Hello,

We supply chromatography labs and need a two-port safety cap for GL45 glass solvent bottles. It leads two lines into the bottle and keeps vapour in and dust out.

The necks take a DIN 168-1 cap thread, 45.3 x 4 mm, and measure 44.3 to 45.0 mm over the thread. Bores run from 27 to 33 mm, with 24 mm clear from rim to bottle shoulder. The lines are PTFE tube, 3.175 mm outside and 1.6 mm inside, fed to whatever depth the bottle needs. Either port must also take our 1/4-28 UNF plugs and air valves. These are up to 18 mm across and need flat-bottomed ports 6.4 to 8.5 mm deep.

Bottles are changed several times a day, and a cap takes about two turns. The lines must stay fastened and wind up by no more than a quarter turn. The cap should seal by hand with at most 2 N m, up to 1.5 bar above atmosphere, at 4 to 40 °C. A fastened line must resist a 10 N tug. Strong fingers put 0.4 N m on a line's fastening.

Nothing that vapour reaches may leach into methanol, ethanol or acetonitrile, so no glue or grease. The cap is autoclaved at 121 °C for 20 minutes, off the bottle.

Bottles stand close together under a shelf, so keep the cap within 60 mm across and 60 mm high without accessories. Keep it under 60 g, as small bottles tip when empty.

We expect 20,000 a year and want to make them for 9 euros each. The maker is a small plastics moulding and turning shop. It has no thread mill, and one person assembles at a bench with hand tools.

Regards,
Purchasing, laboratory supplies

---

## What the bottle and the hand demand

Four loads settle most of the cap:

- **Gas:** 1.5 bar inside a seal 36.5 mm across lifts with 1,046 mm² x 0.15 MPa = 157 N.
- **Closing:** at most 2 N m on the cap.
- **Line:** a 10 N tug, on soft PTFE tube.
- **Fastening:** 0.4 N m from strong fingers. With friction of 0.2 that gives 400 / (2.9 x 0.28 + 2.4 x 0.2) = 310 N of thrust, if the ferrule takes it all.

The lines may wind up by a quarter turn, while the cap needs two. That decides the layout.

## Choices that shape the cap

| Question | Chosen | Rejected, and why |
|---|---|---|
| Keeping the lines still | A threaded collar that turns round a separate insert | One-piece cap: winds the lines two turns at each change |
| Sealing on the rim | A narrow PTFE ridge with a rubber spring behind it | Flat PTFE face: 165 N over 518 mm² gives only 0.32 MPa. Bare O-ring on the glass: puts rubber in the vapour |
| Holding collar and insert together | A snap bead on the insert | Separate clip: one more piece to fit by hand |
| Holding the tube | A ferrule squeezed by a nut | Flanged tube end: needs a flanging tool and fixes the depth |

An all-PTFE cap would please the chemists. But the collar holds about 13 cm³, so PTFE would bring the cap to about 64 g. The collar lies outside the seal, so it can be polypropylene, which is lighter and cheaper.

## A rim seal that survives creep

PTFE creeps, so a solid ridge would lose its load. I put the ridge under a lip 0.5 mm thick, free from 30 to 39.5 mm diameter, with a 34 x 2 mm FKM O-ring behind it. The ridge stands 0.4 mm proud. Pressed flush, it squeezes the ring by 0.4 / 2 = 20%.

I estimate 165 N for that. The ridge is 0.5 mm wide on 36.5 mm, or 57 mm², so it presses with 2.9 MPa. Gas under the free lip pushes on 339 mm² with 51 N. Even if all of that came off the ridge, (165 - 51) / 57 = 2.0 MPa remains.

With thread friction of 0.3 and flange friction of 0.1, closing takes 165 x (22 x 0.33 + 19 x 0.1) = 1.5 N m.

Only the lines enter the bottle's mouth. Neck and insert can together sit 0.75 mm off centre, and the ridge still lands outside a 33 mm bore.

## The collar that turns round it

The insert's neck is 33.5 mm in a 34 mm opening. The collar's top is 2.4 mm thick in a 2.7 mm gap, which leaves 0.3 mm of end play. The bead is 34.6 mm across, 0.6 mm over the opening, with a ramp above it for assembly.

The flange is 41.5 mm across, so it passes the thread's 42.6 mm crests. At the seal, the skirt's foot is 19.1 mm below the rim, leaving 4.9 mm above the bottle's shoulder.

## Two ports, 20 mm apart

Two 18 mm accessories side by side need more than 18 mm between centres. At 20 mm they clear by 2 mm, and at least 2.3 mm of PTFE remains outside each port's mouth.

The ports are 8.3 mm deep with a flat floor. Without a thread mill they must be tapped, so a relief 6.5 mm across takes the tap's lead. Accessories can then reach the floor.

## Gripping soft tube in a soft port

The ferrule's bore is 3.2 mm and its nose 4.1 mm across, a wall of 0.45 mm. The nut's cone leans 17 degrees, steeper than the nose. From first touch the nut travels 0.65 mm, or 256 degrees, and closes the nose's tip by 2 x 0.65 x tan 17 = 0.4 mm. Its head then lands on the insert, which the fingers feel and which ends the squeeze. The nut's tip stays 0.3 mm clear of the ferrule's shoulder.

I estimate 100 to 140 N to close the nose. Over the ferrule's 11.9 mm² footprint that is 8 to 12 MPa on the PTFE floor. A PEEK ferrule is stiffer and would need more, so I choose ETFE.

The head's stop is there for strong fingers. If the nut stopped on the ferrule, 0.4 N m would put 310 / 11.9 = 26 MPa on the port's floor, which may sink about 0.2 mm, and up to 69 MPa on the ferrule's 4.5 mm² shoulder, which dents. With 100 N on the ferrule, the head takes (400 - 100 x 1.29) / (2.9 x 0.28 + 4.2 x 0.2) = 164 N. Over 28 mm² of insert that is 5.9 MPa, and the floor keeps its 8 to 12 MPa.

So the shank is 6.4 mm long, and the port's mouth is 7.3 mm wide to clear the root under the head. Port depth, ferrule length and shank length together set the squeeze: an error of 0.1 mm changes the closing by 0.06 mm.

At 0.4 N m the nut's thread root, 5.2 mm outside and 3.6 mm inside, sees about 12 MPa in shear and 15 MPa in tension, which together act like √(15² + 3 x 12²) = 26 MPa. That is around polypropylene's limit, so the nut is PEEK.

## Pieces, materials and processes

| Piece | Count | Material | Process | What it asks of the shape |
|---|---|---|---|---|
| Collar | 1 | PP | Injection moulded, unscrewing core | Draft; flutes open to the top; a pocket of 42.4 mm, inside the crests, so that the core screws out |
| Insert | 1 | PTFE | Turned from rod, ports cut off centre | Grooves open to the side for a blade; tap relief; lip cut last |
| Tube nut | 2 | PEEK | Injection moulded, thread in two sliding jaws | Ribs along the pull; a wide mouth to core the head |
| Ferrule | 2 | ETFE | Turned from rod in one set-up | Bore true to nose; sealing face free of a gate mark |
| O-ring | 1 | FKM, 34 x 2 mm | Bought | A groove open outward, so that it can bulge |

PTFE does not melt and flow, so the insert cannot be injection moulded. The price aim settles the nut: 40,000 a year carry a mould, and each uses about 0.8 g of costly PEEK, against over 1.6 g of rod if turned.

## Putting it together by hand

1. Stretch the O-ring over the lip into its groove, 16% at most.
2. Press the collar down over the insert until the bead snaps through. Check that it spins.
3. Drop a ferrule into each port, nose up.
4. Run the nuts in until they just touch. Tightening without a tube spoils the ferrule.
5. The user feeds the tube in from above.

## Check against the brief

| Target | Verdict |
|---|---|
| GL45 thread, 24 mm to shoulder, bores 27 to 33 mm | Met; 4.9 mm clear |
| 1/4-28 flat ports, 6.4 to 8.5 mm deep | Met, 8.3 mm |
| Accessories 18 mm across | Met, 2 mm between two |
| Lines fed to any depth | Not shown; straight passage, but the ferrule's 3.2 mm bore clears the nominal tube by only 0.025 mm. The tube's largest size must be known before that bore is fixed |
| Lines stay fastened, quarter turn at most | To be tested; about 36 degrees expected |
| Seal at 1.5 bar, 4 to 40 °C, under 2 N m | To be tested; 1.5 N m expected |
| 10 N tug | To be tested; 19 to 29 N estimated |
| 0.4 N m on a fastening | To be tested; the head's stop takes the excess at 5.9 MPa |
| No leaching, glue or grease | Met; with collar and nuts tight, vapour meets only PTFE and ETFE |
| Autoclave, 121 °C | To be tested, with collar and nuts slack, as hot PP and PTFE creep under load |
| 60 x 60 mm | Met, 54 across and 47 high with nuts in |
| Under 60 g | Met, 48 g |
| No thread mill, hand assembly | Ports are tapped; the snap force by hand is to be tested |
| 9 euros | Not costed; the PP collar and moulded nuts serve it |

One test must come before release:

- **Settled parts.** The head's stop spares ferrule and floor, but such a nut can't be tightened further to take up creep. The tug and the port's seal at 1.5 bar must therefore be tested on settled parts, after 0.4 N m on the nut.

Weak spots I accept:

- **Twist at the end.** Flange and ridge slide at nearly the same radius, so the insert may follow the collar over the last 0.4 mm, a tenth of a turn.
- **Ferrules wear.** A used one keeps some set and rubs on the tube.
- **Thin-walled tube.** With a 2.4 mm bore the grip is estimated at only 8 to 12 N.
- **No built-in vent.** Drawing from a bottle with both ports closed to air makes a vacuum; the second port needs an air valve.
- **Uneven collar wall.** It runs from 2.1 mm behind the thread to 4.3 mm in the band, which may sink.

design.py (build123d, millimetres) builds the pieces and their assembly, and ends with product, the parts list, where each made piece names the folder of its shop programs. Its other words: bodies: what moves as one, the first standing still; joins: how the copies of a body hold; joints: a tree, each at 0 in the pose drawn; holds_by: the pair that keeps a setting, or hand, or load; loose: taken away before the rest moves; stops: copies that meet at the end of a range; order: each copy with the way it comes from, and how far; show: about six seconds of the product at work; comes_out: pulls right out; tube: a soft hose that may be pinched shut; prop: only held or worked on; yearly: how many are made in a year; spec: the ratings, loads, sizes and flows of such a product.

FILE: design.py
"""Two-port GL45 safety bottle cap for 1/8 inch tubes."""
from math import cos, pi, radians, sin, sqrt, tan

from build123d import *


def slope(angle):
    return tan(radians(angle))


# Standard faces
GL45_D, GL45_PITCH = 45.3, 4  # GL45 cap thread, DIN 168-1
UNF_D, UNF_PITCH = 6.35, 0.907  # 1/4-28 UNF flat-bottom ports and flangeless nuts
TUBE_HOLE = 3.3  # passes 1/8 inch tube

DRAFT = 1
FINE_DRAFT = 0.6  # on the nut's parallel head and knurl

# Collar: z = 0 at its foot
COLLAR_H = 25
BAND_D, BAND_H, BAND_R = 54, 6, 0.6
GRIP_D, GRIP_TOP_D, GRIP_R = 52, 50.4, 0.5
FLUTES, FLUTE_R, RIDGE_R = 36, 3.8, 0.6
OPENING_D = 34
CEILING, CEILING_R = 22.6, 0.8  # the shoulder that presses the flange
SKIRT_BORE, SKIRT_H = 47.6, 3  # plain lead-in under the thread
OPENING_LEAD = 0.5  # guides the bead in
THREAD_FROM, THREAD_TO = SKIRT_H + (SKIRT_BORE - GL45_D) / 2, 20
POCKET_D, STEP_R = 42.4, 0.5  # above the thread and inside its crests, so that the core screws out

# Insert: z = 0 under its bead, which rests on the collar
BODY_D, BODY_H, BODY_R = 33.5, 11.5, 0.8
BEAD_D, BEAD_LAND, BEAD_H = 34.6, 1, 2.5
END_PLAY = 0.3
NECK_H = COLLAR_H - CEILING + END_PLAY
FLANGE_D, FLANGE_H, FLANGE_LEAD = 41.5, 3.5, 0.4  # passes the crests of the GL45 thread
FACE_Z = -NECK_H - FLANGE_H
PORT_SPACING = 20
PORTS = [(-PORT_SPACING / 2, 0), (PORT_SPACING / 2, 0)]
PORT_DEEP, PORT_CORE = 8.3, 5.5
RELIEF_D, RELIEF_H = 6.5, 3  # the thread runs out into it, so that plugs and valves reach the floor
RELIEF_FLANK = (RELIEF_D - PORT_CORE) / 2
PORT_MOUTH = 7.3  # clears the root under the nut's head
FLOOR_Z = BODY_H - PORT_DEEP

# Rim seal: the ridge on a thin lip meets the rim of a GL45 neck; the O-ring behind the lip is its spring and stays dry
RING_BORE, RING_CORD = 34, 2
GLAND_D = 34.5  # floor of the ring's groove in the flange's edge
LIP_D, LIP_T = 39.5, 0.5
SLIT_D, SLIT_W = 30, 0.8  # frees the lip to bend
SEAL_D, SEAL_W, SEAL_H = GLAND_D + RING_CORD, 0.5, 0.4  # pressed flush, the ridge squeezes the ring by a fifth
GLAND_Z, END_Z = FACE_Z + LIP_T, FACE_Z - SEAL_H

# Ferrule: z = 0 at its sealing face
FERRULE_D, FERRULE_H, FERRULE_BORE = 5.1, 3.2, 3.2  # 1/4-28 flangeless ferrule, snug on 1/8 inch tube
BASE_H = 1.6  # this shoulder stays 0.3 mm clear of the tight nut's tip
NOSE_D = 4.1  # thin enough for the nut to close it on the tube

# Tube nut: z = 0 at its tip
NUT_H, SHANK_H = 16.4, 6.4  # the head lands on the insert, which limits the squeeze
HEAD_D, HEAD_R = 9.6, 1
ROOT_R = 0.4  # under the head and in the funnel
RIBS, GROOVE_R = 32, 0.22
MOUTH_D = 5.3
MOUTH_DEEP, FUNNEL_H = 7.5, 1.5
TIP_D = 5.3  # chamfered to start the thread
CONE_D, CONE_ANGLE = 4.5, 17  # steeper than the ferrule, so that it closes the nose, and too steep to lock on it
THROAT_D, BORE_D = 3.4, 3.65  # the bore widens from the cone to the funnel, for draft
CONE_H = (CONE_D - THROAT_D) / 2 / slope(CONE_ANGLE)
NUT_Z = FLOOR_Z + FERRULE_H - (CONE_D - NOSE_D) / 2 / slope(CONE_ANGLE)  # the cone just touches the nose

# Tube, the end of the user's line: z = 0 at its foot, which stands on the bench while the nut is slack
TUBE_D, TUBE_BORE = 3.175, 1.6  # 1/8 x 1/16 inch PTFE tube
TUBE_L = 42  # the line is cut off inside the nut's mouth

UP = (Align.CENTER, Align.CENTER, Align.MIN)


def corner(section, d, z):
    """The corner of a half section at diameter d and height z."""
    return section.vertices().sort_by_distance((d / 2, z, 0))[0]


def fluted(d):
    """The grip's outline, d across its ridges: hollow flutes that meet in rounded ridges."""
    half, ridge_at = pi / FLUTES, d / 2 - RIDGE_R
    flute_at = ridge_at * cos(half) + sqrt((FLUTE_R + RIDGE_R) ** 2 - (ridge_at * sin(half)) ** 2)
    with BuildSketch() as outline:
        Circle(flute_at)
        with PolarLocations(flute_at, FLUTES):
            Circle(FLUTE_R, mode=Mode.SUBTRACT)
        fillet(outline.vertices(), RIDGE_R)
    return outline.sketch


def make_collar():
    with BuildPart() as collar:
        # Smooth band
        Cone(BAND_D / 2, BAND_D / 2 - BAND_H * slope(DRAFT), BAND_H, align=UP)
        fillet(collar.edges().sort_by(Axis.Z)[-1], BAND_R)
        # Fluted grip
        loft([Pos(Z=BAND_H) * fluted(GRIP_D), Pos(Z=COLLAR_H) * fluted(GRIP_TOP_D)], ruled=True)
        fillet(collar.edges().group_by(Axis.Z)[-1], GRIP_R)
        # Lead-in, thread, pocket for the flange, shoulder and opening
        with BuildSketch(Plane.XZ) as hollow:
            Polygon((0, 0), (SKIRT_BORE / 2 + SKIRT_H * slope(DRAFT), 0), (SKIRT_BORE / 2, SKIRT_H),
                    (GL45_D / 2, THREAD_FROM), (GL45_D / 2, THREAD_TO), (POCKET_D / 2, THREAD_TO),
                    (POCKET_D / 2 - (CEILING - THREAD_TO) * slope(DRAFT), CEILING), (OPENING_D / 2, CEILING),
                    (OPENING_D / 2, COLLAR_H), (0, COLLAR_H), align=None)
            fillet([corner(hollow, POCKET_D, CEILING), corner(hollow, SKIRT_BORE, SKIRT_H)], CEILING_R)
            fillet(corner(hollow, GL45_D, THREAD_TO), STEP_R)
            chamfer(corner(hollow, OPENING_D, CEILING), OPENING_LEAD)
        revolve(axis=Axis.Z, mode=Mode.SUBTRACT)
    return collar.part


def port():
    """The room of a 1/4-28 flat-bottom port."""
    run_out = FLOOR_Z + RELIEF_H
    with BuildPart() as room:
        with BuildSketch(Plane.XZ):
            Polygon((0, END_Z), (TUBE_HOLE / 2, END_Z), (TUBE_HOLE / 2, FLOOR_Z), (PORT_CORE / 2, FLOOR_Z),  # tube hole and floor
                    (RELIEF_D / 2, FLOOR_Z + RELIEF_FLANK), (RELIEF_D / 2, run_out - RELIEF_FLANK),  # relief
                    (UNF_D / 2, run_out - (UNF_D - PORT_CORE) / 2), (UNF_D / 2, BODY_H - (PORT_MOUTH - UNF_D) / 2),  # thread
                    (PORT_MOUTH / 2, BODY_H), (0, BODY_H), align=None)
        revolve(axis=Axis.Z)
    return room.part


def make_insert():
    with BuildPart() as insert:
        with BuildSketch(Plane.XZ) as section:
            Polygon((0, FACE_Z), (LIP_D / 2, FACE_Z), (LIP_D / 2, GLAND_Z),  # lip
                    (SLIT_D / 2, GLAND_Z), (SLIT_D / 2, GLAND_Z + SLIT_W),  # slit
                    (GLAND_D / 2, GLAND_Z + SLIT_W), (GLAND_D / 2, GLAND_Z + RING_CORD),  # O-ring groove
                    (FLANGE_D / 2, GLAND_Z + RING_CORD), (FLANGE_D / 2, -NECK_H),  # flange
                    (BODY_D / 2, -NECK_H), (BODY_D / 2, 0),  # neck
                    (BEAD_D / 2, 0), (BEAD_D / 2, BEAD_LAND), (BODY_D / 2, BEAD_H),  # snap bead and its ramp
                    (BODY_D / 2, BODY_H), (0, BODY_H), align=None)
            fillet(corner(section, BODY_D, BODY_H), BODY_R)
            chamfer(corner(section, FLANGE_D, -NECK_H), FLANGE_LEAD)
            with Locations((SEAL_D / 2, FACE_Z - SEAL_H / 2)):  # sealing ridge
                Trapezoid(SEAL_W + 2 * SEAL_H, SEAL_H, 45, rotation=180)
        revolve(axis=Axis.Z)
        with Locations(*PORTS):
            add(port(), mode=Mode.SUBTRACT)
    return insert.part


def make_o_ring():
    with BuildPart() as ring:
        Torus((RING_BORE + RING_CORD) / 2, RING_CORD / 2)
    return ring.part


def make_ferrule():
    with BuildPart() as ferrule:
        with BuildSketch(Plane.XZ):
            Polygon((FERRULE_BORE / 2, 0), (FERRULE_D / 2, 0), (FERRULE_D / 2, BASE_H), (CONE_D / 2, BASE_H),
                    (NOSE_D / 2, FERRULE_H), (FERRULE_BORE / 2, FERRULE_H), align=None)
        revolve(axis=Axis.Z)
    return ferrule.part


def make_tube_nut():
    head_h, funnel_z = NUT_H - SHANK_H, NUT_H - MOUTH_DEEP
    lean = head_h * slope(FINE_DRAFT)
    with BuildPart() as nut:
        with BuildSketch(Plane.XZ) as section:
            Polygon((CONE_D / 2, 0), (TIP_D / 2, 0),  # tip
                    (UNF_D / 2, (UNF_D - TIP_D) / 2), (UNF_D / 2, SHANK_H),  # thread
                    (HEAD_D / 2, SHANK_H), (HEAD_D / 2 - lean, NUT_H),  # head
                    (MOUTH_D / 2, NUT_H), (MOUTH_D / 2 - MOUTH_DEEP * slope(DRAFT), funnel_z),  # mouth
                    (BORE_D / 2, funnel_z - FUNNEL_H), (THROAT_D / 2, CONE_H), align=None)
            fillet(corner(section, HEAD_D, NUT_H), HEAD_R)
            fillet([corner(section, UNF_D, SHANK_H), corner(section, MOUTH_D, funnel_z)], ROOT_R)
        revolve(axis=Axis.Z)
        # Straight knurl
        with Locations((0, 0, SHANK_H)), PolarLocations(HEAD_D / 2, RIBS, start_angle=180 / RIBS):
            Cone(GROOVE_R, GROOVE_R + lean, head_h, align=UP, mode=Mode.SUBTRACT)
    return nut.part


def make_tube():
    with BuildPart() as tube:
        with BuildSketch():
            Circle(TUBE_D / 2)
            Circle(TUBE_BORE / 2, mode=Mode.SUBTRACT)
        extrude(amount=TUBE_L)
    return tube.part


if __name__ == "__main__":
    collar, insert, o_ring, ferrule, tube_nut = make_collar(), make_insert(), make_o_ring(), make_ferrule(), make_tube_nut()
    tube = make_tube()
    assembly = Compound(children=[
        Location((0, 0, 0)) * collar,  # Collar-1
        Location((0, 0, COLLAR_H)) * insert,  # Insert-1
        Location((0, 0, COLLAR_H + GLAND_Z + RING_CORD / 2)) * o_ring,  # O-ring-1
        *[Location((x, y, COLLAR_H + FLOOR_Z)) * ferrule for x, y in PORTS],  # Ferrule
        *[Location((x, y, COLLAR_H + NUT_Z)) * tube_nut for x, y in PORTS],  # Tube nut
        Location((*PORTS[0], 0)) * tube,  # Tube-1
    ])

# A nut's turn: down until its head meets the insert, and out of its port
TIGHT, FREE = (round(360 * (z - NUT_Z) / UNF_PITCH) for z in (BODY_H - SHANK_H, BODY_H))
NUT_TOP = COLLAR_H + NUT_Z + NUT_H
NUT_GRIP = {"grip": "Tube nut-1", "at": [PORTS[0][0], -HEAD_D / 2, NUT_TOP - (NUT_H - SHANK_H) / 2], "hold": "Insert-1",
            "by": [["Tube nut-1", "Ferrule-1"], ["Tube nut-1", "Insert-1"]], "source": "worked"}
# The tube's slide: through the insert with a finger's hold above the nut, its foot at the ferrule, and out of the nut
TUBE_SET, TUBE_HIGH, TUBE_OUT = 16, round(COLLAR_H + FLOOR_Z), round(NUT_TOP) + 1
TUBE_TAUT = TUBE_SET + 0.5  # a gripped tube gives this far before it slips
TUBE_CLAMP = ["Ferrule-1", "Tube-1"]
TUBE_GRIP = {"joint": "tube", "grip": "Tube-1", "at": [PORTS[0][0], -TUBE_D / 2, TUBE_L - 4], "hold": "Insert-1"}
COLLAR_GRIP = {"mate": "GL45 bottle 1000 ml", "grip": "Collar-1", "at": [0, -GRIP_TOP_D / 2, (BAND_H + COLLAR_H) / 2],
               "by": [["Collar-1", "Insert-1"], "O-ring-1"], "source": "worked"}
product = {
    "name": "Two-port GL45 safety bottle cap",
    "yearly": 20000,
    "pieces": {
        "Collar": {"folder": "collar", "material": "PP", "finish": "#2358c4 plastic",
                   "threads": [{"male": False, "d": GL45_D, "pitch": GL45_PITCH, "from": [0, 0, THREAD_FROM], "to": [0, 0, THREAD_TO]}]},
        "Insert": {"folder": "insert", "material": "PTFE", "finish": "white plastic",
                   "threads": [{"male": False, "d": UNF_D, "pitch": UNF_PITCH, "from": [x, y, BODY_H], "to": [x, y, FLOOR_Z + RELIEF_H - RELIEF_FLANK]} for x, y in PORTS]},
        "O-ring": {"bought": f"ORING {RING_BORE}x{RING_CORD}", "material": "rubber FKM", "finish": "black rubber"},  # 70 Shore A
        "Ferrule": {"folder": "ferrule", "material": "ETFE", "finish": "#ece8dc plastic"},
        "Tube nut": {"folder": "tube_nut", "material": "PEEK", "finish": "#b0a28e plastic",
                     "threads": [{"male": True, "d": UNF_D, "pitch": UNF_PITCH, "from": [0, 0, 0], "to": [0, 0, SHANK_H - ROOT_R]}]},
        "Tube": {"bought": f"PTFE tube {TUBE_D} x {TUBE_BORE} mm", "material": "PTFE", "finish": "white plastic", "prop": True},
    },
    "bodies": {"insert": ["Insert-1", "O-ring-1", "Ferrule-1", "Ferrule-2"], "collar": ["Collar-1"],
               "nut 1": ["Tube nut-1"], "nut 2": ["Tube nut-2"], "tube": ["Tube-1"]},
    "joins": [["O-ring-1", "Insert-1", "press"],  # stretched over the lip onto the groove's floor by hand, drawn at its free size
              ["Collar-1", "Insert-1", "snap"]],  # captive behind the bead but free to turn
    "joints": [
        # The collar's screw motion needs the user's bottle
        {"name": "swivel", "type": "turn-slide", "on": "insert", "moves": "collar", "at": [0, 0, COLLAR_H], "axis": [0, 0, 1],
         "range": [-END_PLAY, 0]},
        *[{"name": f"nut {n}", "type": "screw", "on": "insert", "moves": f"nut {n}", "at": [x, y, COLLAR_H + BODY_H], "axis": [0, 0, 1],
           "pitch": UNF_PITCH, "range": [TIGHT, FREE], "comes_out": True, "holds_by": [f"Ferrule-{n}", f"Tube nut-{n}"]}
          for n, (x, y) in enumerate(PORTS, 1)],
        # The tube slides while its nut is slack; the tight nut closes the ferrule's nose on it
        {"name": "tube", "type": "slide", "on": "insert", "moves": "tube", "at": [*PORTS[0], COLLAR_H + FLOOR_Z], "axis": [0, 0, 1],
         "range": [0, TUBE_OUT], "loose": True, "holds_by": TUBE_CLAMP},
    ],
    # The nut's head meets the insert while its cone bears on the ferrule's nose, which closes on the tube but is drawn unsqueezed
    "stops": [{"joint": f"nut {n}", "at": TIGHT, "between": [f"Tube nut-{n}", other]}
              for n in (1, 2) for other in (f"Ferrule-{n}", "Insert-1")]
             + [{"joint": "swivel.slide", "at": end, "between": ["Collar-1", "Insert-1"]} for end in (-END_PLAY, 0)],
    "order": [
        {"put": ["Insert-1"]},
        {"put": ["O-ring-1"], "from": [0, 0, -1], "travel": 10},
        {"put": ["Collar-1"], "from": [0, 0, 1], "travel": 40},
        {"put": ["Ferrule-1", "Ferrule-2"], "from": [0, 0, 1], "travel": 15},
        {"put": ["Tube nut-1", "Tube nut-2"], "from": [0, 0, 1], "travel": 15},  # screwed in until they touch
        {"put": ["Tube-1"], "from": [0, 0, 1], "travel": TUBE_OUT},  # by the user
    ],
    "show": [
        {"move": {"nut 1": 1440, "nut 2": 1440, "tube": TUBE_OUT}, "seconds": 1.5},
        {"move": {"tube": TUBE_SET}, "seconds": 1},
        {"move": {"swivel.turn": -720, "swivel.slide": -END_PLAY}, "seconds": 2},
        {"move": {"nut 1": TIGHT, "nut 2": TIGHT}, "seconds": 2},
    ],
    "spec": {
        "size": [BAND_D, BAND_D, round(NUT_TOP)], "grams": 48,
        "mates": [["Collar-1", "GL45 cap"], ["Insert-1", "1/4-28 port"], ["Tube nut-1", "1/4-28 fitting"]],
        "wetted": ["Insert-1", "Ferrule-1", "Ferrule-2"],
        "meets": ["water", "ethanol", "methanol", "acetonitrile", "autoclave"], "range_c": [4, 121],  # autoclaved with collar and nuts slack
        "bar": 1.5,
        # The solvent runs inside the user's tubes, which lie in these passages
        "flows": [{"of": "solvent", "bar": 1.5, "in": [x, y, COLLAR_H + END_Z + 1], "out": [x, y, NUT_TOP - 1], "bore": TUBE_D} for x, y in PORTS],
        "loads": [{"joint": f"nut {n}", "newton_metres": 0.4} for n in (1, 2)],
        "acts": [
            {"act": "feed the tube and set its depth", "from": TUBE_OUT, "to": TUBE_SET, **TUBE_GRIP,
             "by": ["drag of the curled tube"], "curve": [[TUBE_OUT, 0], [TUBE_OUT - 20, 1], [TUBE_SET, 1.5]], "source": "estimated"},
            {"act": "screw cap on", "from": 0, "to": -720, **COLLAR_GRIP, "curve": [[0, 30], [-680, 30], [-700, 500], [-720, 1500]]},
            {"act": "swivel the slack collar", "joint": "swivel.turn", "from": 0, "to": 360, "grip": "Collar-1", "at": COLLAR_GRIP["at"],
             "hold": "Insert-1", "by": [["Collar-1", "Insert-1"]], "curve": [[0, 0.2], [360, 0.2]], "source": "worked"},
            {"act": "fitting nut tighten", "joint": "nut 1", "from": 180, "to": TIGHT, **NUT_GRIP,
             "curve": [[180, 5], [0, 5], [-120, 150], [TIGHT + 20, 180], [TIGHT, 300]]},
            {"act": "tug the gripped tube", "from": TUBE_SET, "to": TUBE_TAUT, **TUBE_GRIP,
             "by": [TUBE_CLAMP, ["Tube nut-1", "Ferrule-1"]], "curve": [[TUBE_SET, 0], [TUBE_TAUT, 10]], "source": "usual practice"},
            {"act": "screw cap off", "from": -720, "to": 0, **COLLAR_GRIP, "curve": [[-720, 750], [-700, 250], [-680, 30], [0, 30]]},
            {"act": "lift", "grip": "Collar-1", "at": COLLAR_GRIP["at"], "curve": [[0, 0.47], [200, 0.47]], "source": "worked"},
            {"act": "fitting nut loosen", "joint": "nut 1", "from": TIGHT, "to": 180, **NUT_GRIP,
             "curve": [[TIGHT, 150], [-180, 30], [0, 5], [180, 5]]},
            # A used nose keeps some set and rubs on the tube; the ferrule is drawn new
            {"act": "slide the tube in the used ferrule", "from": TUBE_SET, "to": TUBE_HIGH, **TUBE_GRIP,
             "by": [TUBE_CLAMP], "curve": [[TUBE_SET, 0], [TUBE_TAUT, 7], [TUBE_HIGH, 6]], "source": "estimated"},
        ],
    },
}
